Subject: All-flash storage server for our racks

Hello,

We run shared storage for mid-sized companies and need a network storage server (NAS) that holds 24 solid-state drives in 2U of a 19 inch rack. We expect to buy 2,500 a year, without drives. It is a mid-priced product: cost matters, but not more than uptime.

The rack follows EIA-310: 482.6 mm across the ears, holes 465.1 mm apart across and 76.2 mm apart in height, and a 450 mm opening. Height is at most 88.9 mm and depth at most 800 mm over everything that sticks out. The server rests on our existing shelf rails, whose 1 mm lips reach 18 mm under each side. Without drives it may weigh 25 kg.

The drives are 2.5 inch U.2, 15 mm thick, up to 25 W each. One person must be able to swap a drive while the server runs, without tools; preparing the new drive at a bench with a screwdriver is fine. Plugging one in takes up to 40 N at its connector. We want no more than 10 N to release a drive and 30 N of hand force to seat it. Each drive's state, and the server's, must show at the front.

Our software needs two 135 W LGA4189 processors and room for 32 DDR4 modules; eight are fitted at delivery. We need two SFP28 and four RJ45 ports, and a free slot for another low-profile card.

Mains is 100 to 240 V from two feeds. The server must carry its full load on either one, and a failed supply must be replaceable while it runs. Room air is up to 35 °C, taken in front and blown out behind, no more than 20 K warmer. Emissions must meet EN 55032 class A.

For other repairs we can shut down, but the enclosure and its drives must stay in the rack. There is a metre of free floor behind it.

Regards,
Head of Infrastructure

## Design

**Twenty-four drives across one rack front**

The drives decide the front. Each is 69.85 mm wide and 15 mm thick, and I have 450 mm by 88.9 mm. Laid flat, six columns of four would just go in, since 6 x 69.85 = 419 mm. But every column then needs walls with guides for four levels. Stood upright, all 24 run between one floor and one roof, 76.2 mm apart, so I stand them up. At a pitch of 17.55 mm, with 8 mm extra between two banks of twelve, they take 429 mm.

That leaves 16.2 mm for a tray and 1.35 mm between trays. A full box of 1 mm steel round the drive would be 17 mm wide and would not fit. The tray is therefore a 1 mm steel channel on one side of the drive only, held by four countersunk M3 screws. The screws go in at the bench, which the brief allows.

The connector needs 40 N, so the tray has a front lever. Its heel works in a slot in the cage floor, at most 6.1 mm below the hinge. A finger at the button pushes about 50 mm above the hinge. That makes 40 x 6.1 / 50 = 5 N, before the lever's spring and friction. A plain pull handle would pass on the whole 40 N. The button rocks two wings off barbs in the lever; I estimate 3.5 N, to be tested. A nose on the steel base stops against the cage, so a hard push does not end in the socket. A yellow-green double light pipe runs along the top of each tray and brings two lamps forward from the backplane. A small display and two lamps in the left ear show the state of the server. Two M2 x 20 screws hold the display's cover from the front, since the rack post would shut in any screw from behind the ear.

**Getting the electronics out from behind**

The enclosure must stay in the rack. A fixed motherboard under a lid would mean drawing the whole 685 mm body forward with its drives. With a metre free behind, I put all the electronics except drives, backplane and the ear's display in a drawer that leaves to the rear. It is 554 mm long and slides between inner wall liners with 0.3 mm of play a side. Two tapered pins align it, and its power and data connectors float by 1 mm.

Many contacts part at once, so each side has a forked lever on a fixed pin. The pin is 10 mm from the pivot and the hand about 40 mm, which gives 4:1. A captive screw locks each lever. A sprung catch stops the drawer after 168 mm, when 387 mm of it is still inside. Only with the catch's knob pulled does it come free.

**Eleven hundred watts through a narrow front**

With 24 drives of 25 W and the eight memory modules, the load is 600 W for drives, 270 W for processors, 144 W for fans, 40 W for memory, and 49 W for chipset, power modules and network card: 1,103 W. I aim for an 18 K rise. That needs 1,100 / (1.15 x 1,005 x 18) = 0.053 m³/s, or 53 l/s.

Between the motherboard and the cover there are 78.0 mm, so 80 mm fans cannot stand there. Six fans of 60 x 38 mm fit across the drawer at 70 mm pitch. Each must move about 9 l/s against a free delivery of 32 l/s, which leaves most of its capacity for pressure. They stand between drives and processors, drawing through the first and pushing through the second.

The front is the tight place. Each tray's honeycomb has 25 hexagons of 2.9 mm, about 182 mm². If all the air went that way it would run at 12 m/s. Behind it, only 1.55 mm is open between a drive and the next tray. I estimate that these gaps are too narrow for all the air. So 61 slots of 5 x 4 mm, in the strip above the trays and the cage roof's edge behind it, add 1,220 mm² to the trays' 4,370 mm². Their air runs over the cage and does not cool the drives, but it comes from the room. Slots in the side walls would draw from inside the rack, where it may be warm.

The processors stand side by side, because in line the second would take air warmed by the first. With eight memory sockets on each side of both, they fill the board's 428 mm. Each sink has a 5 mm copper base, three flat heat pipes and 62 mm high aluminium fins. Four sprung screws press it down with an estimated 940 N, to be tested. A formed clear shroud hangs over the memory and steers the air to the sinks.

**Two supplies, one corner**

I choose two standard CRPS supplies of 1,200 W, each with its own fan. Side by side they would take 147 mm of the rear, which I need for cards, ports and air. Stacked, they take 73.5 mm and fit the height: two of 40 mm with a 1 mm shelf between.

They plug into an upright power board. Two tinned copper bars carry the 12 V and its return down to the motherboard. At 92 A a 14 x 2 mm bar runs at 3.3 A/mm², and at 5.1 A/mm² beside its 5 mm screw hole.

**2,500 enclosures, 60,000 trays**

These two numbers set the processes. Tub, covers, cage, liners, drawer and supply bay are 1 mm galvanised steel, punched or laser cut and folded, so they need no tools of their own. That asks for one bend radius and for pressed features that one set of punches can make. The rack ears carry the mounting screws and are 2 mm steel.

The tray's steel base and its stainless shield come from progressive dies. Its body, lever and button are moulded in PC-ABS, with draft and even walls. Ear covers and fan holders are moulded too; at 2,500 of each ear piece their moulds weigh more, but the hooks and snaps cannot be folded. The shroud is vacuum formed. Supplies, fans, connectors, chips and screws are bought.

The floor's edges stand 1.2 mm higher than its middle, so the 1 mm rail lips fit under them within the 2U height.

**Order of assembly**

Liners and cage go into the tub, then the backplane, the ears, the strips and the covers. The drawer is built separately: supply bay, rear panel, power board, motherboard, bars, processors and sinks, memory, shroud, cards, fan walls and fans. It slides in from behind, and the supplies follow. The trays go in last.

**Against the brief**

- Rack: met as drawn. Ears 482.6 mm, holes 465.1 by 76.2 mm. The body is 446.5 mm wide over the covers and 449.6 mm over the ear screws' heads, so only 0.4 mm is left in the opening. The general ±0.8 mm of ISO 2768-m would use that up: the tub needs a closer width tolerance, or the ear screws flatter heads.
- Height and depth: met, 88.3 of 88.9 mm, and 713.2 of 800 mm from ears to supply handles.
- Shelf rails: met. The floor's edges, raised over a width of 20 mm, rest on the 18 mm lips, and its middle reaches 0.2 mm below them.
- Mass: met, 21.8 of 25 kg. There are no handles, so it takes two people or a lift.
- 24 drives, swapped running and without tools: met in the mechanism. Release and seating forces are to be tested.
- Lamps and display at the front: met for the server. For the drives the light pipes are there, but the backplane's lamps are not yet laid out.
- Processors, 32 memory sockets, ports and free card slot: the places are there. The fast data lines on motherboard and backplane are not yet laid out, so their function is open.
- Full load on one feed: open at 200 V and above. With the eight modules delivered it is 1,103 W of 1,200 W, but the supplies draw air that drives and processors have warmed, up to 35 + 18 = 53 °C; their maker must state the output at that heat. Missed at 100 V, where this load draws over 11 A and the supplies' C14 inlets are rated at 10 A. Missed with all 32 modules: 24 more at 5 W bring it to 1,223 W, and a card of up to 25 W in the free slot to 1,248 W. Each supply must give 1,248 W even at 100 V, through a 16 A C20 inlet; whether the CRPS size offers this is to be found out. Sockets and bar terminals must then carry 104 A, not 100 A.
- Supply replaced while running: a latch at the rear frees it, but the other supply must then carry everything, so this stands or falls with the line above.
- Air taken in at the front: met, through the trays and the slots above them; the side walls are closed. It leaves behind, through the rear panel's grilles and the supplies. Whether the fans draw 60 l/s that way has to be tested: at 1,248 W that means 18 K, and 20 K with about a tenth lost in the supplies.
- Air no more than 20 K warmer: to be tested, with the share that bypasses the drives. As 60 l/s leaves no margin, the pressure loss from trays to rear panel must first be worked out against the fans' 560 Pa.
- Emissions: to be tested. Gaskets, earthing fingers and small openings are provided.
- Repairs with the enclosure in the rack: met for everything in the drawer, which takes 567 mm of the metre behind, plugs and handles included. The backplane's screws lie about 565 mm inside the rear opening. The front cover's brace hangs behind the six upper ones, so it has a notch 10 mm wide for the screwdriver at each. With the trays unplugged and its foot turned 35 degrees to the rear, the 80 mm board stands 80 x 0.82 + 2.4 x 0.57 = 67 mm high, and 70 mm are open under the brace. The reach, and tilting the board out, are to be tested. The ear's display comes off to the front with its cover, once the caps and two screws are out. Its ribbon cable gets 40 mm of slack for this, in a loop behind the backplane that is not drawn; whether it slides forward freely is to be tested. A failed fan also means a shutdown and drawing the drawer, and its weight, about 11 kg, is then carried by hand and could be dropped. Both hands must be under it before it is half out. That rule doesn't remove the hazard: the drawer still needs a second catch near its end, or a support behind the rack.
- Cost: not costed.

The model that follows still has the 1,200 W supplies with C14 inlets, and sockets and terminals for 100 A. It also lacks the drawer's second catch or support. These points hold up its release.

design.py (build123d, millimetres) builds the pieces and their assembly, and ends with product, the parts list, where each made piece names the folder of its shop programs. Part 1 of 3:

FILE: design.py
"""2U rack NAS with 24 hot-swap 2.5 inch flash bays and a motherboard drawer."""
from math import cos, radians, sin, tan

from build123d import *

SIDES = (-1, 1)
T, R = 1.0, 1.0  # chassis sheet and its inside bend radius
BEND = T + R
DRAFT = 0.6  # mouldings

# Tub and covers. The rack posts' face is y = 0.
HEIGHT, WALL_X, REAR = 88.3, 223.1, 685
FLOOR_STEP, STEP_X, STEP_ANGLE = 1.2, 200, 13  # the floor's edges are raised for the shelf rails
WALL_TOP, COVER_EDGE, COVER_SEAM, COVER_PLAY = 72.4, 73.8, 131, 0.15
COVER_X = WALL_X + COVER_PLAY
WALL_NOTCH, NOTCH_SLANT = (155, 192, 68), 5  # from, to, down to
VENT_XS, VENT_W, VENT_ZS, VENT_BACK = [7 * (i - 30) for i in range(61)], 5, (82.6, 86.6), 5  # air inlets above the trays
DENTS = ((144, 18.7, 21), (119.5, 19.7, 14.5))  # y, z, diameter
DENT_DEPTH = 3
RIVETS = ([(238 + 80 * i, 62.4) for i in range(6)] + [(213 + 85 * i, 20.7) for i in range(6)]
          + [(674, 63), (157.5, 39.4), (157.5, 10.4)])
CAM_PIN, CAM_PIN_D = (674, 25.5), 6  # the last rivet of the lower row; its shoulder inside is the drawer's cam pin
STUD_YS, STUD_Z, STUD_HEAD, STUD_NECK, COVER_SLIDE = [197.5 + 114.3 * i for i in range(4)], 80.2, 7.6, 3.6, 10
TOP_SCREW_Y, FRONT_SCREW_YS = 653.5, (20, 115)
PANEL_X, PANEL_YS = 197, (174, 648)  # the cover's sunk panel is a frame of beads
CAGE_FEET = [(x, y) for x in (-150, -50, 50, 150) for y in (25, 95)]
PILOTS, PILOT_D = [(s * 100.5, 56) for s in SIDES], 4  # the weld jig's pins go through tub and cage floor
BRACE_YS, BRACE_DEEP, BRACE_NOTCH = (121, 141), 14, (10, 8)  # angle under the covers' seam; its notches' width and depth
LINER_X, LINER_Y, LINER_ZS = WALL_X - T, 80, (3.4, 86.2)  # inner walls that guide the drawer
FLAT_HEAD, FLAT_HOLE, FLAT_CONE = 5.3, 3.3, 120  # flush screws and rivets
CLINCH = 0.1  # a self-clinching part is this much larger than its hole

# Ears: rack 19 inch, 2U (EIA-310)
RACK_W, RACK_HOLES, RACK_SLOT = 482.6, (465.1, 76.2), (8.5, 6.6)
EAR_T, EAR_LEG, EAR_ZS, EAR_CORNER = 2, 78, (0.3, 88), 6.5
EAR_FRONT, EAR_INNER, EAR_SLOPE, EAR_WALL, GRIP = -22, 220.1, 1.5, 1.5, 0.4
EAR_OUTER, EAR_RIBS = RACK_W / 2 - GRIP, [8 + 2.9 * i for i in range(3)]  # ribs: from the ear's end
SHELL_ZS, PLATE_Z, FACE_T = (17.3, 72.7), 65.7, 1
EAR_SCREWS = [(y, z) for y in (20, 68) for z in (7.5, 38.7)]
SHELL_BOSSES = ((228.5, 22.5), (231.5, 68.8))
DISPLAY_SCREW, DISPLAY_SEAT = (2, 20, 4, 1.6), (4.4, 0.7)  # holds the left shell from the front; its seat's diameter and depth
CAP_TAB, CAP_TONGUE, CAP_BARB = (12, 4), (231, 8, -8), 0.8  # from the ear's end, long; x, wide, catch
CAP_RAILS, CAP_LEDGE = (5.1, 6.3, 7.6), 1.35  # hooked rails on the shell, from the tongue's middle
RACK_HEAD = (9.7, 4.5)  # room in a cap for the pan head of an M5 rack screw
LAMPS, OLED_AT, OLED = ((-236.7, 25.7), (-236.7, 20.7)), (-231.3, 46), (14, 25, 5.6)
STATUS_XS, STATUS_ZS, STATUS_Y, STATUS_T = (-239, -223.6), (19.2, 64), -12.2, 1.6
STATUS_SCREWS, STATUS_NOTCH = ((-227, 30.2), (-231.3, 61.3)), (-232, 26.5)
CABLE_Z = 45.3  # the status cable and its two headers
STATUS_PLUG, PANEL_PLUG = (-231.3, CABLE_Z), (-203, 20)

# Drive cage
BAY_PITCH, BANK_GAP = 17.55, 8
BAYS = [(i - 11.5) * BAY_PITCH + (BANK_GAP if i > 11 else -BANK_GAP) / 2 for i in range(24)]
GUIDE_XS = [x - BAY_PITCH / 2 for x in BAYS] + [BAYS[i] + BAY_PITCH / 2 for i in (11, 23)]
CAGE_X, CAGE_FLOOR, CAGE_ROOF, CAGE_REAR = 219, 5.2, 81.4, 117  # floor's top, roof's underside
CAGE_FRONT, FLANGE_TOP, FILM_T = -0.6, 14, 0.5  # the floor's front edge
FLANGE_Y = CAGE_REAR - FILM_T - T  # the trays stop here
GUIDE_YS, TENON_YS, TENON = (28, 84), (56, 107), 10
KEY_X, KEY_YS, LEAD_IN = -4.6, (105, 110), (1.6, 6)  # a tab in the roof stops a tray that is upside down; the tray's tapered end
STRIP_Y, STRIP_ZS, DIVIDER_W, DIVIDER_FOOT = 0.8, (81.6, 87.8), 6, 10
TRAY_W = 16.2
CAGE_WALL_X = BAYS[23] + BAY_PITCH - TRAY_W / 2  # stands where a 25th tray would begin
DIVIDER_X = BAYS[12] - BAY_PITCH + TRAY_W / 2

# Tray, about its own middle plane. Drive: 2.5 inch (SFF-8201), M3 at 14 and 90.6, 61.72 across
DRIVE, DRIVE_END, DRIVE_Z = (15, 100.45, 69.85), 113.5, 42.2
DRIVE_SCREWS = [(DRIVE_END - d, DRIVE_Z + s * 61.72 / 2) for d in (14, 90.6) for s in SIDES]
BASE_T, TRAY_ZS, BASE_END, LUG_ZS = 1, (5.3, 81.2), 113, ((9.5, 23), (66, 75))
DRIVE_X = TRAY_W / 2 - BASE_T  # the drive's underside; its label faces left
TONGUE_X, TONGUE_Z = DRIVE_X - 3.5, DRIVE_Z + 4.8  # SFF-8639 plug, power contacts uppermost
BODY_YS, BODY_FOOT, BODY_WALL, BROW_Y, BROW_Z = (2, 8), 14.5, 1.4, -3, 72.3
BODY_SCREW_ZS, AIR_ZS = (18.5, 70.5), (22, 54)
LIGHT_X, LIGHT_Z, LIGHT, PIPE_PEGS, PEG_D, PEG_HEAD = 3.1, 78.1, (3, 1.6), (40, 108), 1.5, 2.6
SHIELD_T, SHIELD_ZS, HEX_AF, HEX_PITCH, FINGER_ZS = 0.2, (13, 76), 2.9, 3.6, (28, 38, 48)
LEVER_TOP, LEVER_APEX, LEVER_WALL, LEVER_BACK, LEVER_OPEN = 72, (-13, 60), 1.4, 1.7, 45
LEVER_WINDOWS, WINDOW_W = ((21.3, 36.4), (37.8, 53.6)), 9.8
HINGE, HUB_R, PIN_D, PIN_SEAT = (0.5, 10.3), 4.9, 2, 1.98
HEEL_YS, HEEL_Z, HEEL_W, HEEL_TOP = (2.1, 3.9), 2.5, 12, 6.6
HEEL = [(HEEL_YS[0], HEEL_TOP), (HEEL_YS[0], CAGE_FLOOR - 0.4), (HEEL_YS[0] + 1, HEEL_Z), (HEEL_YS[1], HEEL_Z), (HEEL_YS[1], HEEL_TOP)]
LATCH_YS = (HEEL_YS[0] - 0.3, 6.4)  # the heel's slot; it leaves the lever 13 degrees of free swing
TOE, TOE_W = [(-2, 7), (-2, 3.9), (-3.4, 3.9), (-4, 8.5)], 8  # second tooth, before the cage's edge
LEVER_FOOT = [(LEVER_BACK, HINGE[1] + 3.2), (HEEL_YS[1], HINGE[1] + 1.5), (HEEL_YS[1], HINGE[1] - HUB_R)]
KNUCKLE_XS, KNUCKLE_R = (4.4, 6.3), 2.4
BUTTON_Z, BUTTON_D, BUTTON_FACE, BUTTON_PRESS = 60.8, 7, -12.8, 14
ROCKER, ARM_XS, WING_YS, WING_ZS, CATCH = (-8.8, 67), (1.7, 4.6), (-2.6, -0.6), (66, 68), 0.9
WING_X, CREST = TRAY_W / 2 - LEVER_WALL - 0.5, 0.2  # beyond WING_X the wings are wedges; wedge and barb end in a crest
SPRING_SEAT, SPRING_GUIDE, BUTTON_SPRING = -10.8, 2.9, (4.2, 0.45)  # outside diameter, wire
COIL_D, COIL_WIRE, COIL_TURNS, COIL_PITCH, COIL_LEG = 4.2, 0.9, 8, 0.95, 9  # lever spring
COIL_LEANS = (14, 26)  # of its legs from upright: one lies on the body, the other in the lever
WORKED_TRAYS = (2,)  # these hold a drive

# Backplane
BACKPLANE_X, BACKPLANE_ZS, BACKPLANE_T = 215, (4, 84), 2.4
BACKPLANE_BACK = CAGE_REAR + BACKPLANE_T
LOW_SCREWS = [(s * BAYS[i], 10.5) for i in (14, 18, 23) for s in SIDES]
HIGH_SCREWS = [(s * GUIDE_XS[i], 75.5) for i in (15, 19, 23) for s in SIDES]
AIR_SLOT, AIR_SLOT_X = (8, 44), -4.6
LANE_XS, GUIDE_PIN_XS, MATE_Z = (-152, -92, 92, 152), (-188, 188), 16.3

# Drawer and what it carries
PAN_X, PAN_Z, PAN_YS, PAN_TOP, PAN_STEP = 218.5, 2.3, (130, 684), 86, (217, 44)
PANEL_Y, SHELF_Z = 665, 83.5
BOARD_Z, BOARD_T, BOARD_X, BOARD_YS, BOARD_CUT = 7.3, 2, 214, (131, 663), (110, 456)
BOARD_TOP = BOARD_Z + BOARD_T
BOARD_SCREWS = [(x, y) for xs, ys in (((-206, -45, 45, 206), (165, 448)), ((-209.5, 0, 209.5), (325, 395)), ((-206, -45, 100), (555, 650)))
                for x in xs for y in ys]
FAN, FAN_DEPTH, FAN_HOLES, FAN_HOLE, FAN_BORE, FAN_HUB = 60, 38, 50, 4.3, 57, 31  # fan 60, holes 50 apart
FAN_XS, FAN_Z, FAN_Y = [70 * (i - 2.5) for i in range(6)], 52, 252
HOLDER, HOLDER_DEPTH, HOLDER_WALL, FAN_PLUG_X = 64, 40.8, 1.5, 22
FAN_WALL_Y, FAN_FLANGE, FAN_SCREW_ZS = HOLDER_DEPTH / 2 + 0.3, 13, (32, 72)
FAN_KEY, FAN_SEAL_T, BOARD_SEAL = 16, 3, (10, 5.5)  # how far the rear wall's ledges stand aside; foam on the front wall and under the board
FOOT_XS, FOOT_Y, FOOT_W = (-140, 0, 140), FAN_WALL_Y - 8, 8  # the board and the pan's floor hang on the fan walls' feet
FOOT_SCREWS = [(x, FAN_Y + s * FOOT_Y) for x in FOOT_XS for s in SIDES]
STANDOFFS = BOARD_SCREWS + FOOT_SCREWS
CPU_XS, CPU_Y, CPU, SOCKET_H = (-105, 105), 360, (56.5, 77.5, 4), 4.7  # LGA4189
BOLSTER_T, BACK_PLATE_T, BOLSTER_HOLES = 3, 2, [(i * 35, k * 30) for i in SIDES for k in SIDES]
SOCKET_SCREWS = [(x + dx, CPU_Y + dy) for x in CPU_XS for dx, dy in BOLSTER_HOLES]  # through bolster, board and back plate into the pan
CHIPSET_AT, CHIPSET = (-18, 530), (34, 28, 2.5)
CORE_SUPPLY_Y, CORE_SUPPLY = CPU_Y - 67, (27, 13, 5)  # a power module ahead of each processor
SINK, SINK_Z, SINK_SCREWS, SINK_HOLE = (78, 113, 5), BOARD_TOP + SOCKET_H + CPU[2], (62, 99), 5.5
HEAT_PIPE, HEAT_PIPE_XS, SINK_SPRING = (8, 113, 3), (-14, 0, 14), (10, 2, 15)
FIN_T, FIN_PITCH, FIN_COUNT, FIN_LENGTH, FIN_TOP = 0.4, 2, 39, 84, 85
DIMM = (1.4, 133.35, 31.25)  # DDR4, 288 contacts
DIMM_XS = sorted(x + s * (45 + 7.5 * i) for x in CPU_XS for s in SIDES for i in range(8))
DIMMS_FITTED = (2, 6, 9, 13, 18, 22, 25, 29)
SHROUD_YS, SHROUD_RIM, SHROUD_LOW, SHROUD_T = (284, 436), (282.5, 466.5), 46, 0.7  # the rim lies between fan wall and supply bay
SLOT_XS, SLOT_Y = (20, 40.32), PANEL_Y - 59.05 - 30  # PCIe low profile: 20.32 apart, the key 59.05 from the bracket
CARD_T, BRACKET_X, CARD_WINDOW = 1.57, -6.8, (12.7, 58)  # bracket and window lie on the card's component side
BUTTON_XS, BUTTON_HOLES, SWITCH = (-66, -54), (9, 3), (8, 8, 10)  # power, and reset behind a pinhole
JACK_XS = [-150 + 22 * i for i in range(4)]  # RJ45
PSU, PSU_X, PSU_ZS, PSU_BACK = (73.5, 185, 40), 162, (3.4, 44.9), 666  # CRPS
PSU_FRONT, PSU_EDGE_Z, PSU_PLAY = PSU_BACK - PSU[1], 8.5, 0.3
INLET_AT, INLET = (16, PSU[2] / 2), (24.25, 17, 16.3)  # IEC 60320 C14
BAY_X, BAY_TOP, BAY_FOOT = PSU[0] / 2 + PSU_PLAY, 86.2, 12
POWER_Y, POWER_T, POWER_W, POWER_ZS = 465, 2.4, 98, (5, 85)
POWER_SCREWS = [(s * 44.5, z) for s in SIDES for z in (24, 76)]
CONTROL_PLUG, SUPPLY_PLUG = (-40, 48), (122, 442)  # the supplies' control cable
BAR_XS, BAR, BAR_Y, BAR_Z, TERMINAL = (147, 177), (14, 2), 442, 34, (13, 6)
CAM_AT, CAM_STOP = [(CAM_PIN[0], CAM_PIN[1] + dz) for dz in (10, 20)]  # a drawer lever's pivot, and the rivet that stops it
CAM_T, CAM_OPEN, CAM_TAB_ZS = 1.5, 45, (70, 81)
CAM_R = 1.5 * CAM_T  # the least bend radius of its steel
THUMB_X, THUMB_Z, THUMB_TURNS = 208.5, sum(CAM_TAB_ZS) / 2, 5
PLUNGER_AT, PLUNGER_D, CATCH_Y = (470, 38), 4, 644  # the safety catch, and its stop on the left liner
GASKET_W, GASKET_Y, THIN_GASKET = 6, 680.5, 1.8  # fabric over foam, drawn free; each is squeezed by 20 to 30%
SIDE_GASKET, SIDE_GASKET_Y, SIDE_GASKET_ZS = (15, 4, 3.6), 657.7, (14.5, 36.5, 52.5, 73.5)  # cam pin and rivet pass between them


# Features that many pieces share

def box(xs, ys, zs, mode=Mode.ADD):
    """A block between two values on each axis."""
    with Locations(tuple(sum(v) / 2 for v in (xs, ys, zs))):
        Box(*(abs(v[1] - v[0]) for v in (xs, ys, zs)), mode=mode)


def span(middle, size):
    return middle - size / 2, middle + size / 2


def on(point, normal, along=(0, 1, 0)):
    return Plane(point, along, normal).location


def across(y):
    """Sketch plane at depth y, with x and z as its axes; its normal points to the front."""
    return Plane.XZ.offset(-y)


def drill(places, d, depth=8):
    with Locations(*places):
        Cylinder(d / 2, depth, mode=Mode.SUBTRACT)


def folded(plane, points, length, t=T, r=R):
    """Sheet bent along a middle line, drawn on the plane and extruded."""
    with BuildPart() as sheet:
        with BuildSketch(plane):
            with BuildLine():
                FilletPolyline(*points, radius=r + t / 2)
            trace(line_width=t)
        extrude(amount=length)
    return sheet.part


def prism(plane, points, length):
    with BuildPart() as bar:
        with BuildSketch(plane):
            Polygon(*points, align=None)
        extrude(amount=length, dir=plane.z_dir)
    return bar.part


def drafted(xs, zs, y_wide, y_narrow, r=0, draft=DRAFT):
    """A moulded block that tapers along y."""
    with BuildPart() as block:
        with BuildSketch(across(y_wide)):
            with Locations((sum(xs) / 2, sum(zs) / 2)):
                size = abs(xs[1] - xs[0]), abs(zs[1] - zs[0])
                RectangleRounded(*size, r) if r else Rectangle(*size)
        extrude(amount=y_wide - y_narrow, taper=draft)
    return block.part


def turned(*points):
    """A round piece from its (radius, z) outline."""
    with BuildPart() as piece:
        with BuildSketch(Plane.XZ):
            Polygon(*points, align=None)
        revolve(axis=Axis.Z)
    return piece.part


def tube(outer, inner, length):
    return turned((inner / 2, 0), (outer / 2, 0), (outer / 2, length), (inner / 2, length))


def sink_depth(head, hole, cone=FLAT_CONE):
    return (head - hole) / 2 / tan(radians(cone / 2))


def form_shapes(form, t):
    """What a forming tool adds and takes away; it rises to +z from the sheet's face at z = 0."""
    kind, h = form["type"], form.get("h", 0)
    if kind == "countersink":
        d, hole = form["d"], form["hole"]
        return None, turned((0, 0), (d / 2, 0), (hole / 2, -sink_depth(d, hole)), (hole / 2, -t), (0, -t))
    if kind == "extrude":
        d = form["tap"]
        return tube(d + t, d, h) if h else None, turned((0, h), (d / 2, h), (d / 2, -t), (0, -t))
    with BuildPart(mode=Mode.PRIVATE) as raised:
        if kind == "lance":
            box(span(0, form["w"]), span(-form["l"] / 2, t), (-t, form["l"] - t / 2))
            return raised.part, Pos(0, t / 4, -t / 2) * Box(form["w"], form["l"] - t / 2, t, mode=Mode.PRIVATE)
        if kind == "louvre":
            half, y = form["l"] / 2, form["w"] / 2
            add(prism(across(y), [(-half, 0), (half, 0), (half - h, h), (h - half, h)], 2 * y))
            add(prism(Plane.YZ.offset(-half), [(-y, 0), (y, 0), (-y, h)], 2 * half), mode=Mode.INTERSECT)
        elif kind == "bridge":
            half = form["l"] / 2
            add(prism(across(form["w"] / 2), [(-half, 0), (half, 0), (half - h, h), (h - half, h)], form["w"]))
        elif "d" in form:
            add(turned((0, 0), (form["d"] / 2 + h, 0), (form["d"] / 2, h), (0, h)))
        else:
            with BuildSketch():
                RectangleRounded(form["l"] + 2 * h, form["w"] + 2 * h, form["r"] + h)
            extrude(amount=h, taper=45)
    return raised.part, Pos(0, 0, -t) * raised.part


def press_forms(forms, t=T):
    for form, places in forms:
        raised, hollow = form_shapes(form, t)
        with Locations(*places):
            if raised:
                add(raised)
            add(hollow, mode=Mode.SUBTRACT)


SUNK = {"type": "countersink", "d": FLAT_HEAD, "hole": FLAT_HOLE, "cone": FLAT_CONE}
COLLAR = {"type": "extrude", "tap": 3, "h": 1.1}
GUIDE = {"type": "lance", "w": 30, "l": 2.4, "rise": 90}  # lower than the drive's edge
LEDGE = {"type": "bridge", "l": 24, "w": 3, "h": 4}
BEAD = {"type": "emboss", "w": 3, "r": 1}


# Chassis

def tub_forms():
    return [(SUNK, [on((s * WALL_X, y, z), (s, 0, 0)) for s in SIDES for y, z in [*RIVETS, CAM_PIN]]),
            ({"type": "emboss", "d": 10, "h": CAGE_FLOOR - 2 * T}, [on((x, y, T), (0, 0, 1)) for x, y in CAGE_FEET]),
            *[({"type": "emboss", "d": d - 2 * DENT_DEPTH, "h": DENT_DEPTH},
               [on((s * LINER_X, y, z), (-s, 0, 0)) for s in SIDES]) for y, z, d in DENTS]]


def make_tub():
    run = FLOOR_STEP / tan(radians(STEP_ANGLE)) / 2
    half = [(STEP_X - run, T / 2), (STEP_X + run, FLOOR_STEP + T / 2),
            (WALL_X - T / 2, FLOOR_STEP + T / 2), (WALL_X - T / 2, WALL_TOP)]
    lips = [(run + 0.5 - STEP_X, STEP_X - run - 0.5, 0), (STEP_X + run + 0.5, CAGE_X, FLOOR_STEP),
            (-CAGE_X, -STEP_X - run - 0.5, FLOOR_STEP)]
    with BuildPart() as tub:
        add(folded(across(REAR), [(-x, z) for x, z in half[::-1]] + half, REAR - BEND))
        for x0, x1, z in lips:
            add(folded(Plane.YZ.offset(x0), [(5, z + T / 2), (T / 2, z + T / 2), (T / 2, CAGE_FLOOR - T)], x1 - x0))
        with BuildSketch(Plane.YZ):
            y0, y1, z = WALL_NOTCH
            Polygon((y0, z), (y1, z), (y1 + NOTCH_SLANT, WALL_TOP), (y0 - NOTCH_SLANT, WALL_TOP), align=None)
        extrude(amount=WALL_X, both=True, mode=Mode.SUBTRACT)
        drill([on((s * WALL_X, y, z), (s, 0, 0)) for s in SIDES for y, z in EAR_SCREWS], 4.5)
        drill([(x, y, 0) for x, y in PILOTS], PILOT_D)
        press_forms(tub_forms())
    return tub.part


def liner_forms(s):
    at = lambda y, z, along=(0, 1, 0): on((s * (LINER_X - T), y, z), (-s, 0, 0), along)
    high = LINER_X - T - PAN_X - 0.3
    catch = [({"type": "louvre", "l": 14, "w": 8, "h": high}, [at(CATCH_Y, PLUNGER_AT[1], (0, 0, -1))])]  # stops the catch going out, lifts it going in
    return [(COLLAR, [at(y, STUD_Z) for y in (FRONT_SCREW_YS[1], TOP_SCREW_Y)]),
            ({**BEAD, "l": 350, "h": high}, [at(467, z) for z in (11.5, 52)]),
            ({**BEAD, "l": 70, "h": high}, [at(278, 45, (0, 0, 1))]),  # bars the air's way back beside the drawer
            (LEDGE, [at(PAN_YS[0] - LEDGE["w"] / 2, 44, (0, 0, 1))])] + catch * (s < 0)  # the drawer's stop

def make_liner(s):
    with BuildPart() as liner:
        with BuildSketch(Plane.YZ.offset(s * (LINER_X - T / 2))):
            with Locations((LINER_Y, LINER_ZS[0])):
                Rectangle(REAR - LINER_Y, LINER_ZS[1] - LINER_ZS[0], align=Align.MIN)
            for y, z, d in DENTS:
                with Locations((y, z)):
                    Circle(d / 2 + 0.5, mode=Mode.SUBTRACT)
            with Locations(*RIVETS, CAM_PIN):
                Circle(FLAT_HOLE / 2, mode=Mode.SUBTRACT)
            for y in STUD_YS:  # J-slots for the cover's studs
                with Locations((y + COVER_SLIDE / 2, STUD_Z)):
                    SlotCenterToCenter(COVER_SLIDE + 1, STUD_NECK + 0.6, mode=Mode.SUBTRACT)
                with Locations((y + COVER_SLIDE + 0.5, STUD_Z + 5)):
                    Rectangle(STUD_NECK + 0.6, 10, mode=Mode.SUBTRACT)
                with Locations((y + COVER_SLIDE - 1.5, STUD_Z + 5)):
                    Rectangle(STUD_NECK, 10, mode=Mode.SUBTRACT)
        extrude(amount=T / 2, both=True)
        press_forms(liner_forms(s))
    return liner.part

def cover(y0, y1):
    x, z = COVER_X - T / 2, HEIGHT - T / 2
    return folded(across(y1), [(-x, COVER_EDGE), (-x, z), (x, z), (x, COVER_EDGE)], y1 - y0)


def cover_screws(ys):
    return [on((s * COVER_X, y, STUD_Z), (s, 0, 0)) for s in SIDES for y in ys]


def make_front_cover():
    with BuildPart() as lid:
        add(cover(BEND, COVER_SEAM))
        press_forms([(SUNK, cover_screws(FRONT_SCREW_YS))])
    return lid.part


def make_cover_brace():
    """Spot welded under the front cover: it laps the seam and carries the top cover's front edge."""
    (y0, y1), z = BRACE_YS, HEIGHT - 1.5 * T
    with BuildPart() as brace:
        add(folded(Plane.YZ.offset(-CAGE_X), [(y0, z), (y1, z), (y1, z - BRACE_DEEP)], 2 * CAGE_X))
        with Locations(*[(x, y1, z - BRACE_DEEP) for x, _ in HIGH_SCREWS]):  # a screwdriver reaches the backplane's upper screws
            Box(BRACE_NOTCH[0], 3 * T, 2 * BRACE_NOTCH[1], mode=Mode.SUBTRACT)
    return brace.part


def top_cover_forms():
    y0, y1 = PANEL_YS
    at = lambda x, y, along: on((x, y, HEIGHT - T), (0, 0, -1), along)
    return [(SUNK, cover_screws([TOP_SCREW_Y])),
            ({**BEAD, "l": y1 - y0 - 14, "h": 0.8}, [at(s * PANEL_X, (y0 + y1) / 2, (0, 1, 0)) for s in SIDES]),
            ({**BEAD, "l": 2 * PANEL_X, "h": 0.8}, [at(0, y, (1, 0, 0)) for y in PANEL_YS])]


STUDS = [on((s * COVER_X, y, STUD_Z), (s, 0, 0)) for s in SIDES for y in STUD_YS]


def make_top_cover():
    with BuildPart() as lid:
        add(cover(COVER_SEAM + 0.4, REAR))
        drill(STUDS, STUD_HEAD)
        press_forms(top_cover_forms())
    return lid.part


CAGE_WALL_XS = (-CAGE_WALL_X - T / 2, DIVIDER_X - T / 2, CAGE_WALL_X + T / 2)


def cage_forms(z, up):
    """Of the floor (up = 1) or the roof (-1): collars for the backplane, tray guides, and the roof's keys."""
    screws, rear = (LOW_SCREWS, FLANGE_Y) if up > 0 else (HIGH_SCREWS, CAGE_REAR - T)
    at = lambda x, y: on((x - up * GUIDE["l"] / 2, y, z), (0, 0, up))
    keys = [({**GUIDE, "w": KEY_YS[1] - KEY_YS[0]}, [at(x + KEY_X, sum(KEY_YS) / 2) for x in BAYS])]
    return [(COLLAR, [on((x, rear, h), (0, -1, 0), (1, 0, 0)) for x, h in screws]),
            (GUIDE, [at(x, y) for x in GUIDE_XS for y in GUIDE_YS])] + keys * (up < 0)


def cut_mortises(z):
    with Locations(*[(x, y, z) for x in CAGE_WALL_XS for y in TENON_YS]):
        Box(T + 0.2, TENON + 0.2, 3 * T, mode=Mode.SUBTRACT)


def make_cage_floor():
    z, y = CAGE_FLOOR - T / 2, FLANGE_Y + T / 2
    with BuildPart() as floor:
        add(folded(Plane.YZ.offset(-CAGE_X), [(CAGE_FRONT, z), (y, z), (y, FLANGE_TOP)], 2 * CAGE_X))
        with Locations(*[(x, sum(LATCH_YS) / 2, z) for x in BAYS]):  # latch seats for the levers' heels
            Box(HEEL_W + 1.5, LATCH_YS[1] - LATCH_YS[0], 3 * T, mode=Mode.SUBTRACT)
        box(span(0, DIVIDER_FOOT + 0.6), (CAGE_FRONT, STRIP_Y + 0.2), span(z, 2 * T), Mode.SUBTRACT)
        cut_mortises(z)
        drill([(x, y, z) for x, y in PILOTS], PILOT_D)
        press_forms(cage_forms(CAGE_FLOOR, 1))
    return floor.part


def make_insulating_film():
    """Between the cage floor's flange and the backplane."""
    with BuildPart() as film:
        box(span(0, 2 * BACKPLANE_X), (CAGE_REAR - FILM_T, CAGE_REAR), (CAGE_FLOOR, FLANGE_TOP + 3))
        drill([on((x, CAGE_REAR, z), (0, 1, 0), (1, 0, 0)) for x, z in LOW_SCREWS], 3.5)
    return film.part


def make_cage_roof():
    z, y0, y1 = CAGE_ROOF + T / 2, STRIP_Y + T / 2, CAGE_REAR - T / 2
    with BuildPart() as roof:
        add(folded(Plane.YZ.offset(-CAGE_X), [(y0, HEIGHT), (y0, z), (CAGE_REAR - BEND, z)], 2 * CAGE_X))
        for x, h in HIGH_SCREWS:
            add(folded(Plane.YZ.offset(x - 3.8), [(y1 - 5, z), (y1, z), (y1, h - 4.5)], 7.6))
        with Locations(*[(x, 0, CAGE_ROOF) for x in VENT_XS]):  # air inlets, cut right across the bend
            Box(VENT_W, 2 * VENT_BACK, 2 * (VENT_ZS[1] - CAGE_ROOF), mode=Mode.SUBTRACT)
        cut_mortises(z)
        press_forms(cage_forms(CAGE_ROOF, -1))
    return roof.part


def make_cage_wall():
    """About its middle plane and mid height, so that it serves left, right and as the divider."""
    h, reach = CAGE_ROOF - CAGE_FLOOR, EAR_INNER - CAGE_WALL_X - T / 2 - 0.2
    with BuildPart() as wall:
        add(folded(Plane.XY.offset(-h / 2), [(reach, STRIP_Y + T / 2), (0, STRIP_Y + T / 2), (0, BASE_END + 1)], h))
        with Locations(*[(0, y, 0) for y in TENON_YS]):
            Box(T, TENON, h + 2 * T)
    return wall.part


def make_top_strip():
    with BuildPart() as strip:
        box(span(0, 2 * CAGE_X), (STRIP_Y - FACE_T, STRIP_Y), STRIP_ZS)
        with Locations(*[(x, STRIP_Y, sum(VENT_ZS) / 2) for x in VENT_XS]):
            Box(VENT_W, 3 * FACE_T, VENT_ZS[1] - VENT_ZS[0], mode=Mode.SUBTRACT)
    return strip.part


def make_divider_strip():
    with BuildPart() as strip:
        box(span(0, DIVIDER_W), (STRIP_Y - FACE_T, STRIP_Y), (CAGE_FLOOR, CAGE_ROOF - 0.2))
        box(span(0, DIVIDER_FOOT), (STRIP_Y - FACE_T, STRIP_Y), (CAGE_FLOOR - T + 0.1, CAGE_FLOOR + 0.2))
    return strip.part


# Ears

def ear_screws(s):
    return [on((s * x, 0, z), (0, 1, 0), (1, 0, 0)) for x, z in SHELL_BOSSES]


def ear_forms(s):
    at = lambda y, z: on((s * (LINER_X - EAR_T), y, z), (-s, 0, 0))
    hold = {**SUNK, "d": 4.4, "hole": 2.4} if s > 0 else {"type": "extrude", "tap": DISPLAY_SCREW[0], "h": 0}
    return [(hold, ear_screws(s)),
            ({"type": "extrude", "tap": 4, "h": 0}, [at(y, z) for y, z in EAR_SCREWS]),
            ({"type": "extrude", "tap": 3, "h": 0}, [at(FRONT_SCREW_YS[0], STUD_Z)])]


def make_ear_bracket(s):
    x, root = s * (LINER_X - EAR_T / 2), LINER_X + EAR_T
    with BuildPart() as ear:
        add(folded(Plane.XY.offset(LINER_ZS[0]), [(s * (root + 2), -EAR_T / 2), (x, -EAR_T / 2), (x, EAR_LEG)],
                   LINER_ZS[1] - LINER_ZS[0], EAR_T, EAR_T))
        with BuildSketch(across(0)) as flange:
            with Locations((s * (root + RACK_W / 2) / 2, HEIGHT / 2)):
                Rectangle(RACK_W / 2 - root, EAR_ZS[1] - EAR_ZS[0])
            fillet(flange.vertices().group_by(Axis.X)[-1 if s > 0 else 0], EAR_CORNER)
            with Locations(*[(s * RACK_HOLES[0] / 2, (HEIGHT + k * RACK_HOLES[1]) / 2) for k in SIDES]):
                SlotOverall(*RACK_SLOT, mode=Mode.SUBTRACT)
            with Locations(*[(s * RACK_W / 2, z) for z in (EAR_ZS[0] + CAP_TAB[0], EAR_ZS[1] - CAP_TAB[0])]):
                Rectangle(2 * (GRIP + EAR_WALL + 0.2), CAP_TAB[1] + 0.4, mode=Mode.SUBTRACT)
        extrude(amount=EAR_T)
        if s < 0:  # the status cable passes through the bend
            box((-root - 4, -EAR_INNER), (-EAR_T, 8), span(CABLE_Z, 8), Mode.SUBTRACT)
        press_forms(ear_forms(s), EAR_T)
    return ear.part


def ear_skin(s, zs, front, inset=0, corner=None):
    """An ear's outside between two heights, or with an inset its hollow; corner: the end that is rounded."""
    with BuildPart() as skin:
        for y in (-EAR_T, front):
            lean, slope = (-EAR_T - y) * tan(radians(DRAFT)), EAR_SLOPE * (y + EAR_T) / (EAR_FRONT + EAR_T)
            x0, x1 = EAR_INNER + slope + inset, EAR_OUTER - lean - inset
            with BuildSketch(across(y)) as section:
                with Locations((s * (x0 + x1) / 2, sum(zs) / 2)):
                    Rectangle(x1 - x0, zs[1] - zs[0] - 2 * lean)
                if corner is not None:
                    outer = section.vertices().group_by(Axis.X)[-1 if s > 0 else 0]
                    fillet(outer.sort_by(Axis.Y)[corner], EAR_CORNER - inset)
        loft(ruled=True)
    return skin.part


def shell_face(s):
    return EAR_FRONT + (FACE_T if s < 0 else 0)  # the left shell is sunk for its window and name plate


def shell_hollow(s):
    return ear_skin(s, (SHELL_ZS[0] + EAR_WALL, SHELL_ZS[1] - EAR_WALL), shell_face(s) + EAR_WALL, EAR_WALL)


def boss(x, z, y0, y1, d=4.6, bore=0.92):
    """A screw boss that stands on a wall at y0, cored for a 2.2 tapping screw unless another bore radius is given."""
    with Locations(on((x, y0, z), (0, 1, 0), (1, 0, 0))):
        add(turned((0, 0), (d / 2 + 0.2, 0), (d / 2, y1 - y0), (bore, y1 - y0), (bore - (y1 - y0) * tan(radians(DRAFT)), 0.1), (0, 0.1)))


def barb_seats(s):
    x, w, catch = CAP_TONGUE
    return [drafted(span(s * x, w + 1.2), span(z, 2 * EAR_WALL + 1.6), -EAR_T, catch, draft=3) for z in SHELL_ZS]


def make_ear_shell(s):
    floor = shell_face(s) + EAR_WALL
    with BuildPart() as shell:
        add(ear_skin(s, SHELL_ZS, shell_face(s)))
        add(shell_hollow(s), mode=Mode.SUBTRACT)
        add(barb_seats(s), mode=Mode.SUBTRACT)
        for up, k in [(up, k) for up in SIDES for k in SIDES]:  # rails that keep the caps down on their barbs
            seam, (near, stem, hook) = cap_zs(up)[::up][0], [s * CAP_TONGUE[0] + k * x for x in CAP_RAILS]
            for xs, low in (((near, stem), -0.8), ((near, hook), CAP_LEDGE)):
                add(drafted(xs, (seam + up * low, seam + up * (CAP_LEDGE + 1.3)), -EAR_T, EAR_FRONT + 3))
        for x, z in SHELL_BOSSES:
            boss(s * x, z, floor, -EAR_T, bore=0.92 if s > 0 else 1.3)
        if s < 0:
            for d, deep in (DISPLAY_SEAT, (2.2, EAR_WALL + 0.5)):  # the front screws' seats and holes
                drill([on((s * x, shell_face(s), z), (0, 1, 0), (1, 0, 0)) for x, z in SHELL_BOSSES], d, 2 * deep)
            for x, z in STATUS_SCREWS:
                boss(x, z, floor, STATUS_Y - STATUS_T, 4.2)
            box(span(OLED_AT[0], OLED[0] - 1), (EAR_FRONT, floor), span(OLED_AT[1], OLED[1] - 1), Mode.SUBTRACT)
            drill([on((x, floor - 2, z), (0, 1, 0), (1, 0, 0)) for x, z in LAMPS], 2.3, 4)
    return shell.part


def cap_zs(up):
    return (SHELL_ZS[1] + 0.1, EAR_ZS[1]) if up > 0 else (EAR_ZS[0], SHELL_ZS[0] - 0.1)


def cap_hollow(s, up):
    shift, (d, high) = -up * EAR_WALL, RACK_HEAD
    with BuildPart() as hollow:
        add(ear_skin(s, [z + shift for z in cap_zs(up)], EAR_FRONT + EAR_WALL, EAR_WALL, -1 if up > 0 else 0))
        with Locations(on((s * RACK_HOLES[0] / 2, -EAR_T, (HEIGHT + up * RACK_HOLES[1]) / 2), (0, -1, 0), (1, 0, 0))):
            add(turned((0, 0), (d / 2, 0), (d / 2 - 0.1, high), (0, high)))
        for k in SIDES:  # ledges that run under the shell's rails
            seam, edge = cap_zs(up)[::up][0], s * CAP_TONGUE[0] + k * (CAP_RAILS[1] + 0.1)
            add(drafted((edge, edge + k * 6), (seam - up * 3, seam + up * CAP_LEDGE), EAR_FRONT + EAR_WALL, -EAR_T), mode=Mode.SUBTRACT)
    return hollow.part


def make_ear_cap(s, up):
    """Pulls off to uncover a rack screw; up: +1 above the shell, -1 below."""
    seam, end = cap_zs(up)[::up]
    x, w, catch = CAP_TONGUE
    tongue = [(EAR_FRONT + 1, 0.2), (catch, 0.05), (catch + 0.5, -CAP_BARB), (catch + 1, -CAP_BARB),  # ramps both ways
              (catch + 3, 0.3), (catch + 3, 1.2), (EAR_FRONT + 1, 1.45)]
    with BuildPart() as cap:
        add(ear_skin(s, cap_zs(up), EAR_FRONT, corner=-1 if up > 0 else 0))
        add(cap_hollow(s, up), mode=Mode.SUBTRACT)
        with BuildPart():
            add(prism(Plane.YZ.offset(s * x - w / 2), [(y, seam + up * z) for y, z in tongue], w))
            add(drafted(span(s * x, w), span(seam, 8), EAR_FRONT + 1, catch + 3), mode=Mode.INTERSECT)
        box((s * (EAR_OUTER - EAR_WALL), s * EAR_OUTER), (-EAR_T, -0.2), span(end - up * CAP_TAB[0], CAP_TAB[1]))
        for i, rib in enumerate(EAR_RIBS):  # grip ribs on both sides and on the end
            for face, out in ((EAR_INNER, -1), (EAR_OUTER, 1)):
                xs = s * (face + out * GRIP), s * (face - out * 1.4)
                add(drafted(xs, span(end - up * rib, 1.5), -EAR_T, -11, draft=3))
            add(drafted(span(s * (224.5 + 4 * i), 1.5), (end + up * 0.3, end - up * 1.3), -EAR_T, -11, draft=3))
    return cap.part


def ear_face(zs):
    with BuildPart() as face:
        box((0.2 - EAR_OUTER, -EAR_INNER - EAR_SLOPE), (EAR_FRONT, EAR_FRONT + FACE_T), zs)
    return face.part


def make_name_plate():
    with BuildPart() as plate:
        add(ear_face((PLATE_Z, SHELL_ZS[1] - CAP_BARB)))
        drill(ear_screws(-1)[1:], DISPLAY_SEAT[0], 50)
    return plate.part


def make_window():
    with BuildPart() as window:
        add(ear_face((SHELL_ZS[0] + CAP_BARB, PLATE_Z - 0.1)))
        drill([on((x, EAR_FRONT, z), (0, 1, 0), (1, 0, 0)) for x, z in LAMPS], 2.3)
        drill(ear_screws(-1)[:1], DISPLAY_SEAT[0], 50)
    return window.part


def make_status_board():
    with BuildPart() as board:
        with BuildSketch() as outline:
            (x0, x1), (z0, z1), (nx, nz) = STATUS_XS, STATUS_ZS, STATUS_NOTCH
            Polygon((x0, z0), (nx, z0), (nx, nz), (x1, nz), (x1, z1), (x0, z1), align=None)
            fillet(outline.vertices(), 1)
            with Locations(*STATUS_SCREWS):
                Circle(1.2, mode=Mode.SUBTRACT)
        extrude(amount=STATUS_T)
    return board.part


# Drive tray

def pin_hole(at, d, length=TRAY_W + 1):
    drill([on((0, *at), (1, 0, 0))], d, length)


def base_forms():
    return [(SUNK, [on((TRAY_W / 2, y, z), (1, 0, 0)) for y, z in DRIVE_SCREWS]),
            ({**SUNK, "d": PEG_HEAD, "hole": PEG_D}, [on((0, y, TRAY_ZS[1]), (0, 0, 1)) for y in PIPE_PEGS])]


def bend_taper(up):
    """A slanted notch in the blank, as it lies round the end of a bend; about the bend's axis."""
    with BuildPart() as notch:
        for y, edge in ((-LEAD_IN[1], (4, 0)), (0, (0.5, -4))):
            with BuildSketch(across(y)):
                Polygon(*[(x, up * z) for x, z in ((0, 0), edge, (8, 1.2), (0, 1.2))][::up], align=None)
        loft(ruled=True)
    return notch.part


def make_tray_base():
    t, x0, x1 = BASE_T, (TRAY_W - BASE_T) / 2, -TRAY_W / 2
    z0, z1, y = TRAY_ZS[0] + t / 2, TRAY_ZS[1] - t / 2, BODY_YS[1] + SHIELD_T + t / 2
    with BuildPart() as base:
        add(folded(across(BASE_END), [(x1, z0), (x0, z0), (x0, z1), (x1, z1)], BASE_END - y - 1.5 * t, t, t))
        for z, (low, high) in zip(BODY_SCREW_ZS, LUG_ZS):  # lugs for the body
            add(folded(Plane.XY.offset(low), [(x0, y + 4), (x0, y), (-4.5, y)], high - low, t, t))
            drill([on((0, y, z), (0, 1, 0), (1, 0, 0))], 2.5)
        box(span(x0, t), (BASE_END, FLANGE_Y), (TRAY_ZS[0] + 2 * t + 1.2, FLANGE_TOP))  # nose that stops on the cage
        side, long = LEAD_IN
        for z, up, end in zip(TRAY_ZS, (1, -1), (BASE_END, KEY_YS[0] - 1)):  # both flanges taper, to find the guides
            add(prism(Plane.XY.offset(z - t), [(x1, end - long), (x1 + side, end), (x1, end)], 2 * t), mode=Mode.SUBTRACT)
            with Locations((x0 - 1.5 * t, BASE_END, z + 2 * up * t)):
                add(bend_taper(up), mode=Mode.SUBTRACT)
        box((x1, KEY_X + 1.6), (KEY_YS[0] - 1, BASE_END), span(z1, 2 * t), Mode.SUBTRACT)  # room for the roof's key
        with BuildSketch(Plane.YZ):
            with Locations((61, DRIVE_Z)):
                RectangleRounded(60, 48, 4)
        extrude(amount=TRAY_W, mode=Mode.SUBTRACT)
        press_forms(base_forms(), t)
    return base.part


def make_tray_shield():
    t, y, root = SHIELD_T, BODY_YS[1] + SHIELD_T / 2, 1.8 - TRAY_W / 2
    crest = TRAY_W / 2 - BAY_PITCH - 0.4  # the earthing fingers press on the tray to the left
    rise = HEX_PITCH * sin(radians(60))
    with BuildPart() as shield:
        with BuildSketch(across(y - t / 2)):
            with Locations((root, SHIELD_ZS[0])):
                Rectangle(TRAY_W / 2 - 0.3 - root, SHIELD_ZS[1] - SHIELD_ZS[0], align=Align.MIN)
            with Locations(*[(0, z) for z in BODY_SCREW_ZS]):
                Circle(1.25, mode=Mode.SUBTRACT)
            for row in range(-4, 6):
                with Locations((0, sum(AIR_ZS) / 2 + (row - 0.3) * rise)):
                    with GridLocations(HEX_PITCH, 1, 3 - row % 2, 1):
                        RegularPolygon(HEX_AF / 2, 6, major_radius=False, rotation=30, mode=Mode.SUBTRACT)
        extrude(amount=-t)
        for z in FINGER_ZS:
            line = [(root + 0.5, y), (root - 1, y), (crest + t / 2, y + 7), (crest + 1.2, y + 9.5)]
            add(folded(Plane.XY.offset(z - 2.5), line, 5, t, 4 * t))
    return shield.part


def body_hollow():
    x, w = span(0, TRAY_W - 2 * BODY_WALL), BODY_WALL
    with BuildPart() as hollow:
        add(drafted(x, (BODY_FOOT + w, TRAY_ZS[1] - 0.2 - w), BODY_YS[1], BODY_YS[0] + w, 0.6))
        add(drafted(span(0, TRAY_W - 2 * w - 0.2), (BROW_Z + 3.4, TRAY_ZS[1] - 0.3 - w), BODY_YS[0] + w, BROW_Y + w, 0.5))
    return hollow.part

def make_tray_body():
    (y0, y1), top, (hy, hz) = BODY_YS, TRAY_ZS[1] - 0.2, HINGE
    swing = radians(LEVER_OPEN)
    stop = hz + (HEEL_YS[1] - hy) * sin(swing) + (HEEL_TOP - hz) * cos(swing)  # where the open lever's heel lands
    (py, pz), press = ROCKER, radians(BUTTON_PRESS)
    pressed = py + (SPRING_SEAT - py + (pz - BUTTON_Z + SPRING_GUIDE / 2 - 0.1) * sin(press)) / cos(press)  # where the button lands
    with BuildPart() as body:
        with BuildPart():
            add(drafted(span(0, TRAY_W), (BODY_FOOT, top), y1, BROW_Y, 0.8))
            add(prism(Plane.YZ.offset(-TRAY_W), [(y0, 0), (y0, BROW_Z), (BROW_Y, BROW_Z + 0.1), (BROW_Y, 0)], 2 * TRAY_W),
                mode=Mode.SUBTRACT)
            add(prism(Plane.YZ.offset(-6.4), [(BROW_Y, BROW_Z), (y0 - 2, BROW_Z), (BROW_Y, BROW_Z + 2.7)], 12.8),
                mode=Mode.SUBTRACT)  # finger scoop
        for s in SIDES:
            with BuildPart():
                with BuildSketch(Plane.YZ):
                    with Locations(HINGE):
                        Circle(KNUCKLE_R)
                    Polygon((hy, stop - 0.1), (y1, stop + 0.03), (y1, BODY_FOOT + 1), (y0, BODY_FOOT + 1), (hy - 1.6, hz + 1.7), align=None)
                extrude(amount=s * TRAY_W)
                add(drafted([s * x for x in KNUCKLE_XS], (0, 20), y1, -3), mode=Mode.INTERSECT)
        add(body_hollow(), mode=Mode.SUBTRACT)
        add(drafted(span(0, 3), span(ROCKER[1], 4.4), y0, ROCKER[0] - 2.3))  # post for the button
        add(drafted(span(0, 7), (WING_ZS[0] - 1.5, WING_ZS[0]), y0, -1))  # the button's rest
        add(drafted(span(0, SPRING_GUIDE), span(BUTTON_Z, SPRING_GUIDE), y0, pressed, SPRING_GUIDE / 2 - 0.01))  # spring guide and button stop
        for z in BODY_SCREW_ZS:
            add(drafted(span(0, 4.8), span(z, 4.8), y0 + BODY_WALL, y1, 2.39))
            drill([on((0, y1, z), (0, 1, 0), (1, 0, 0))], 1.8, 2 * (y1 - y0))
        add(drafted(span(0, 4.4), (BODY_FOOT + 1, BODY_SCREW_ZS[0] - 1), y0 + BODY_WALL, y1))
        box(span(0, 11), (y0, y0 + BODY_WALL), AIR_ZS, Mode.SUBTRACT)
        with BuildSketch(across(BROW_Y)):
            with Locations(*[(s * LIGHT_X, LIGHT_Z) for s in SIDES]):
                SlotOverall(LIGHT[0] + 0.2, LIGHT[1] + 0.2)
        extrude(amount=-BODY_WALL, mode=Mode.SUBTRACT)
        pin_hole(HINGE, PIN_D + 0.2)
        pin_hole(ROCKER, PIN_D + 0.2)
    return body.part


def lever_side(inset, back, low):
    """The lever seen from its side: one arc that runs into the hub."""
    (ay, az), (hy, hz) = LEVER_APEX, HINGE
    d = hy - ay - HUB_R
    radius = HUB_R + (d * d + (az - hz) ** 2) / (2 * d)
    centre = Vector(ay + radius, az)
    foot = centre + (Vector(HINGE) - centre).normalized() * (radius - inset)
    top = LEVER_TOP - inset
    brow = centre.X - ((radius - inset) ** 2 - (top - az) ** 2) ** 0.5
    with BuildSketch(Plane.YZ) as side:
        with BuildLine():
            RadiusArc(foot, (brow, top - 0.15), radius - inset)
            Polyline((brow, top - 0.15), (back, top + 0.02), *low, (hy, hz - HUB_R + inset))
            RadiusArc((hy, hz - HUB_R + inset), foot, HUB_R - inset)
        make_face()
    return side.sketch

def lever_hollow():
    with BuildPart() as hollow:
        extrude(lever_side(LEVER_WALL, 6, [(6, HEEL_TOP), (HEEL_YS[1], HEEL_TOP)]), TRAY_W, both=True)
        add(drafted(span(0, TRAY_W - 2 * LEVER_WALL), (0, 80), 6, LEVER_APEX[0]), mode=Mode.INTERSECT)
    return hollow.part


def catch_notch():
    """Cut through the lever's cheeks; it leaves the barbs that the button's wings hold."""
    y0, y1, z = WING_YS[0] - 0.6, WING_YS[1] + 0.15, WING_ZS[0]
    return prism(Plane.YZ.offset(-TRAY_W), [(y0, z - 0.4), (y1, z - 0.4), (y1, z + CATCH), (y1 + CREST, z + CATCH),
                                            (LEVER_BACK, z - 0.5), (LEVER_BACK, z + 4.4), (y0, z + 4.4)], 2 * TRAY_W)


def make_tray_lever():
    with BuildPart() as lever:
        extrude(lever_side(0, LEVER_BACK, LEVER_FOOT), TRAY_W, both=True)
        add(drafted(span(0, TRAY_W), (0, 80), HEEL_YS[1], LEVER_APEX[0] - 1), mode=Mode.INTERSECT)
        chamfer(lever.edges().filter_by(lambda e: e.center().Y < 0 and abs(e.center().X) > 1), 1.2)
        add(prism(Plane.YZ.offset(-HEEL_W / 2), HEEL, HEEL_W))  # draws the tray in and holds it
        add(prism(Plane.YZ.offset(-TOE_W / 2), TOE, TOE_W))  # ejects the tray; going in, it meets the cage and starts the lever
        add(lever_hollow(), mode=Mode.SUBTRACT)
        for zs in LEVER_WINDOWS:
            add(drafted(span(0, WINDOW_W + 0.2), zs, LEVER_APEX[0], 0, 1), mode=Mode.SUBTRACT)
        with Locations(on((0, LEVER_APEX[0], BUTTON_Z), (0, 1, 0), (1, 0, 0))):
            add(turned((0, 0), (4.9, 0), (BUTTON_D / 2 + 0.6, 0.6), (BUTTON_D / 2 + 0.6, 3), (0, 3)), mode=Mode.SUBTRACT)
        add(catch_notch(), mode=Mode.SUBTRACT)
        pin_hole(HINGE, PIN_SEAT)
    return lever.part


def make_tray_button():
    """A rocker on the body: pressed, it lifts its two wings off the lever's barbs."""
    (py, pz), back = ROCKER, ROCKER[0] + 0.2
    arm = [(py - 2.2, BUTTON_Z), (back, BUTTON_Z), (back, pz - 2.3), (py + 2.2, pz - 2), (WING_YS[0], WING_ZS[0]), (WING_YS[1], WING_ZS[0]),
           (WING_YS[1], WING_ZS[1]), (WING_YS[0], WING_ZS[1]), (py + 1, pz + 2.2), (py - 1.2, pz + 2.2), (py - 2.2, pz + 1.2)]
    tip = TRAY_W / 2 - 0.1
    wing = [(4, py + 2), (WING_X, WING_YS[0]), (tip, WING_YS[0]), (tip, WING_YS[1]), (4, WING_YS[1])]  # with its gusset
    wedge = [(WING_YS[0], WING_ZS[0]), (WING_YS[1] - CREST, WING_ZS[0]), (WING_YS[0], WING_ZS[0] + 1.1)]  # past the crest, it throws the lever
    with BuildPart() as button:
        for s in SIDES:
            with BuildPart():
                add(prism(Plane.YZ.offset(-TRAY_W / 2), arm, TRAY_W))
                add(drafted([s * x for x in ARM_XS], (50, 80), py - 2.2, WING_YS[1]), mode=Mode.INTERSECT)
            add(prism(Plane.XY.offset(WING_ZS[0]), [(s * x, y) for x, y in wing], WING_ZS[1] - WING_ZS[0]))
            add(prism(Plane.YZ.offset(s * WING_X), wedge, s * 2), mode=Mode.SUBTRACT)
        with Locations(on((0, BUTTON_FACE, BUTTON_Z), (0, 1, 0), (1, 0, 0))):
            r, deep = BUTTON_D / 2, back - BUTTON_FACE
            add(turned((0, 0), (r - 0.3, 0), (r, 0.3), (r, 1.8), (r - 0.05, deep), (0, deep)))
            seat = SPRING_SEAT - BUTTON_FACE
            add(turned((0, seat), (2.3, seat), (2.4, deep), (0, deep)), mode=Mode.SUBTRACT)
        add(drafted(span(0, 4.2), span(BUTTON_Z, 4.2), BUTTON_FACE, BUTTON_FACE + 0.6, 1.2), mode=Mode.SUBTRACT)
        pin_hole(ROCKER, PIN_SEAT)
    return button.part


def make_light_pipe(staked=True):
    """Its pegs are heat staked flush into the base's top flange."""
    under, top, r = TRAY_ZS[1] - BASE_T - LIGHT_Z, TRAY_ZS[1] - LIGHT_Z, PEG_D / 2 - 0.05
    head = [(r, top - sink_depth(PEG_HEAD, 2 * r)), (PEG_HEAD / 2, top), (0, top)] if staked else [(r - 0.02, top + 0.4), (0, top + 0.4)]
    with BuildPart() as pipe:
        with BuildSketch(across(BROW_Y)):
            with Locations(*[(s * LIGHT_X, LIGHT_Z) for s in SIDES]):
                SlotOverall(*LIGHT)
        extrude(amount=BROW_Y - CAGE_REAR + 1.5)
        for y in PIPE_PEGS:
            box(span(0, 2 * LIGHT_X), span(y, 4), span(LIGHT_Z, LIGHT[1]))
            with Locations((0, y, LIGHT_Z)):
                add(turned((0, 0), (1.3, 0), (1.25, under), (r, under), *head))
    return pipe.part


def make_button_spring():
    outer, wire = BUTTON_SPRING
    return tube(outer, outer - 2 * wire, BODY_YS[0] - SPRING_SEAT)


COIL_LEGS = [Rot(lean, 0, 0) * Pos(-s * COIL_TURNS * COIL_PITCH / 2, -s * COIL_D / 2, 0) for s, lean in zip(SIDES, COIL_LEANS)]


def make_lever_spring():
    length = COIL_TURNS * COIL_PITCH + COIL_WIRE
    with BuildPart() as spring:
        with Locations(on((-length / 2, 0, 0), (1, 0, 0))):
            add(tube(COIL_D + COIL_WIRE, COIL_D - COIL_WIRE, length))
        with Locations(*COIL_LEGS):
            Cylinder(COIL_WIRE / 2 - 0.005, COIL_LEG, align=(Align.CENTER, Align.CENTER, Align.MIN))
    return spring.part


def make_drive():
    y0 = DRIVE_END - DRIVE[1]
    with BuildPart() as drive:
        box((DRIVE_X - DRIVE[0], DRIVE_X), (y0, DRIVE_END), span(DRIVE_Z, DRIVE[2]))
        box((DRIVE_X - 7.2, DRIVE_X), (DRIVE_END - 5.5, DRIVE_END), span(TONGUE_Z, 44), Mode.SUBTRACT)
        add(prism(Plane.XY.offset(TONGUE_Z - 16.7), [(TONGUE_X + x, DRIVE_END + y) for x, y in (
            (-0.6, -5.5), (0.6, -5.5), (0.6, -0.8), (0.3, -0.3), (-0.3, -0.3), (-0.6, -0.8))], 33.4))
        drill([on((DRIVE_X, y, z), (1, 0, 0)) for y, z in DRIVE_SCREWS], 3, 9)
    return drive.part



def bare_board(outline, t, holes, slots=(), slot=None):
    with BuildPart() as board:
        with BuildSketch() as shape:
            Polygon(*outline, align=None)
            fillet(shape.vertices(), 2)
            with Locations(*holes):
                Circle(1.6, mode=Mode.SUBTRACT)
            if slots:
                with Locations(*slots):
                    RectangleRounded(*slot, 2, mode=Mode.SUBTRACT)
        extrude(amount=t)
    return board.part


def corners(xs, ys):
    return [(xs[0], ys[0]), (xs[1], ys[0]), (xs[1], ys[1]), (xs[0], ys[1])]


def make_backplane():
    slots = [(x + AIR_SLOT_X, TONGUE_Z) for x in BAYS[1:]]
    holes = LOW_SCREWS + HIGH_SCREWS + [(x, MATE_Z) for x in GUIDE_PIN_XS]
    x, (z0, z1) = BAYS[0] + AIR_SLOT_X + AIR_SLOT[0] / 2, span(TONGUE_Z, AIR_SLOT[1])
    notch = [(-BACKPLANE_X, z1), (x, z1), (x, z0), (-BACKPLANE_X, z0)]  # the first bay's slot is open to the edge
    return bare_board(corners(span(0, 2 * BACKPLANE_X), BACKPLANE_ZS) + notch, BACKPLANE_T, holes, slots, AIR_SLOT)


def make_motherboard():
    x, (y0, y1), (cx, cy) = BOARD_X, BOARD_YS, BOARD_CUT
    return bare_board([(-x, y0), (x, y0), (x, cy), (cx, cy), (cx, y1), (-x, y1)], BOARD_T, STANDOFFS + SOCKET_SCREWS)


def make_power_board():
    slots = [(x, z) for x in (-29, 0, 29) for z in (27, 72)]
    return bare_board(corners(span(0, POWER_W), POWER_ZS), POWER_T, POWER_SCREWS, slots, (13, 15))
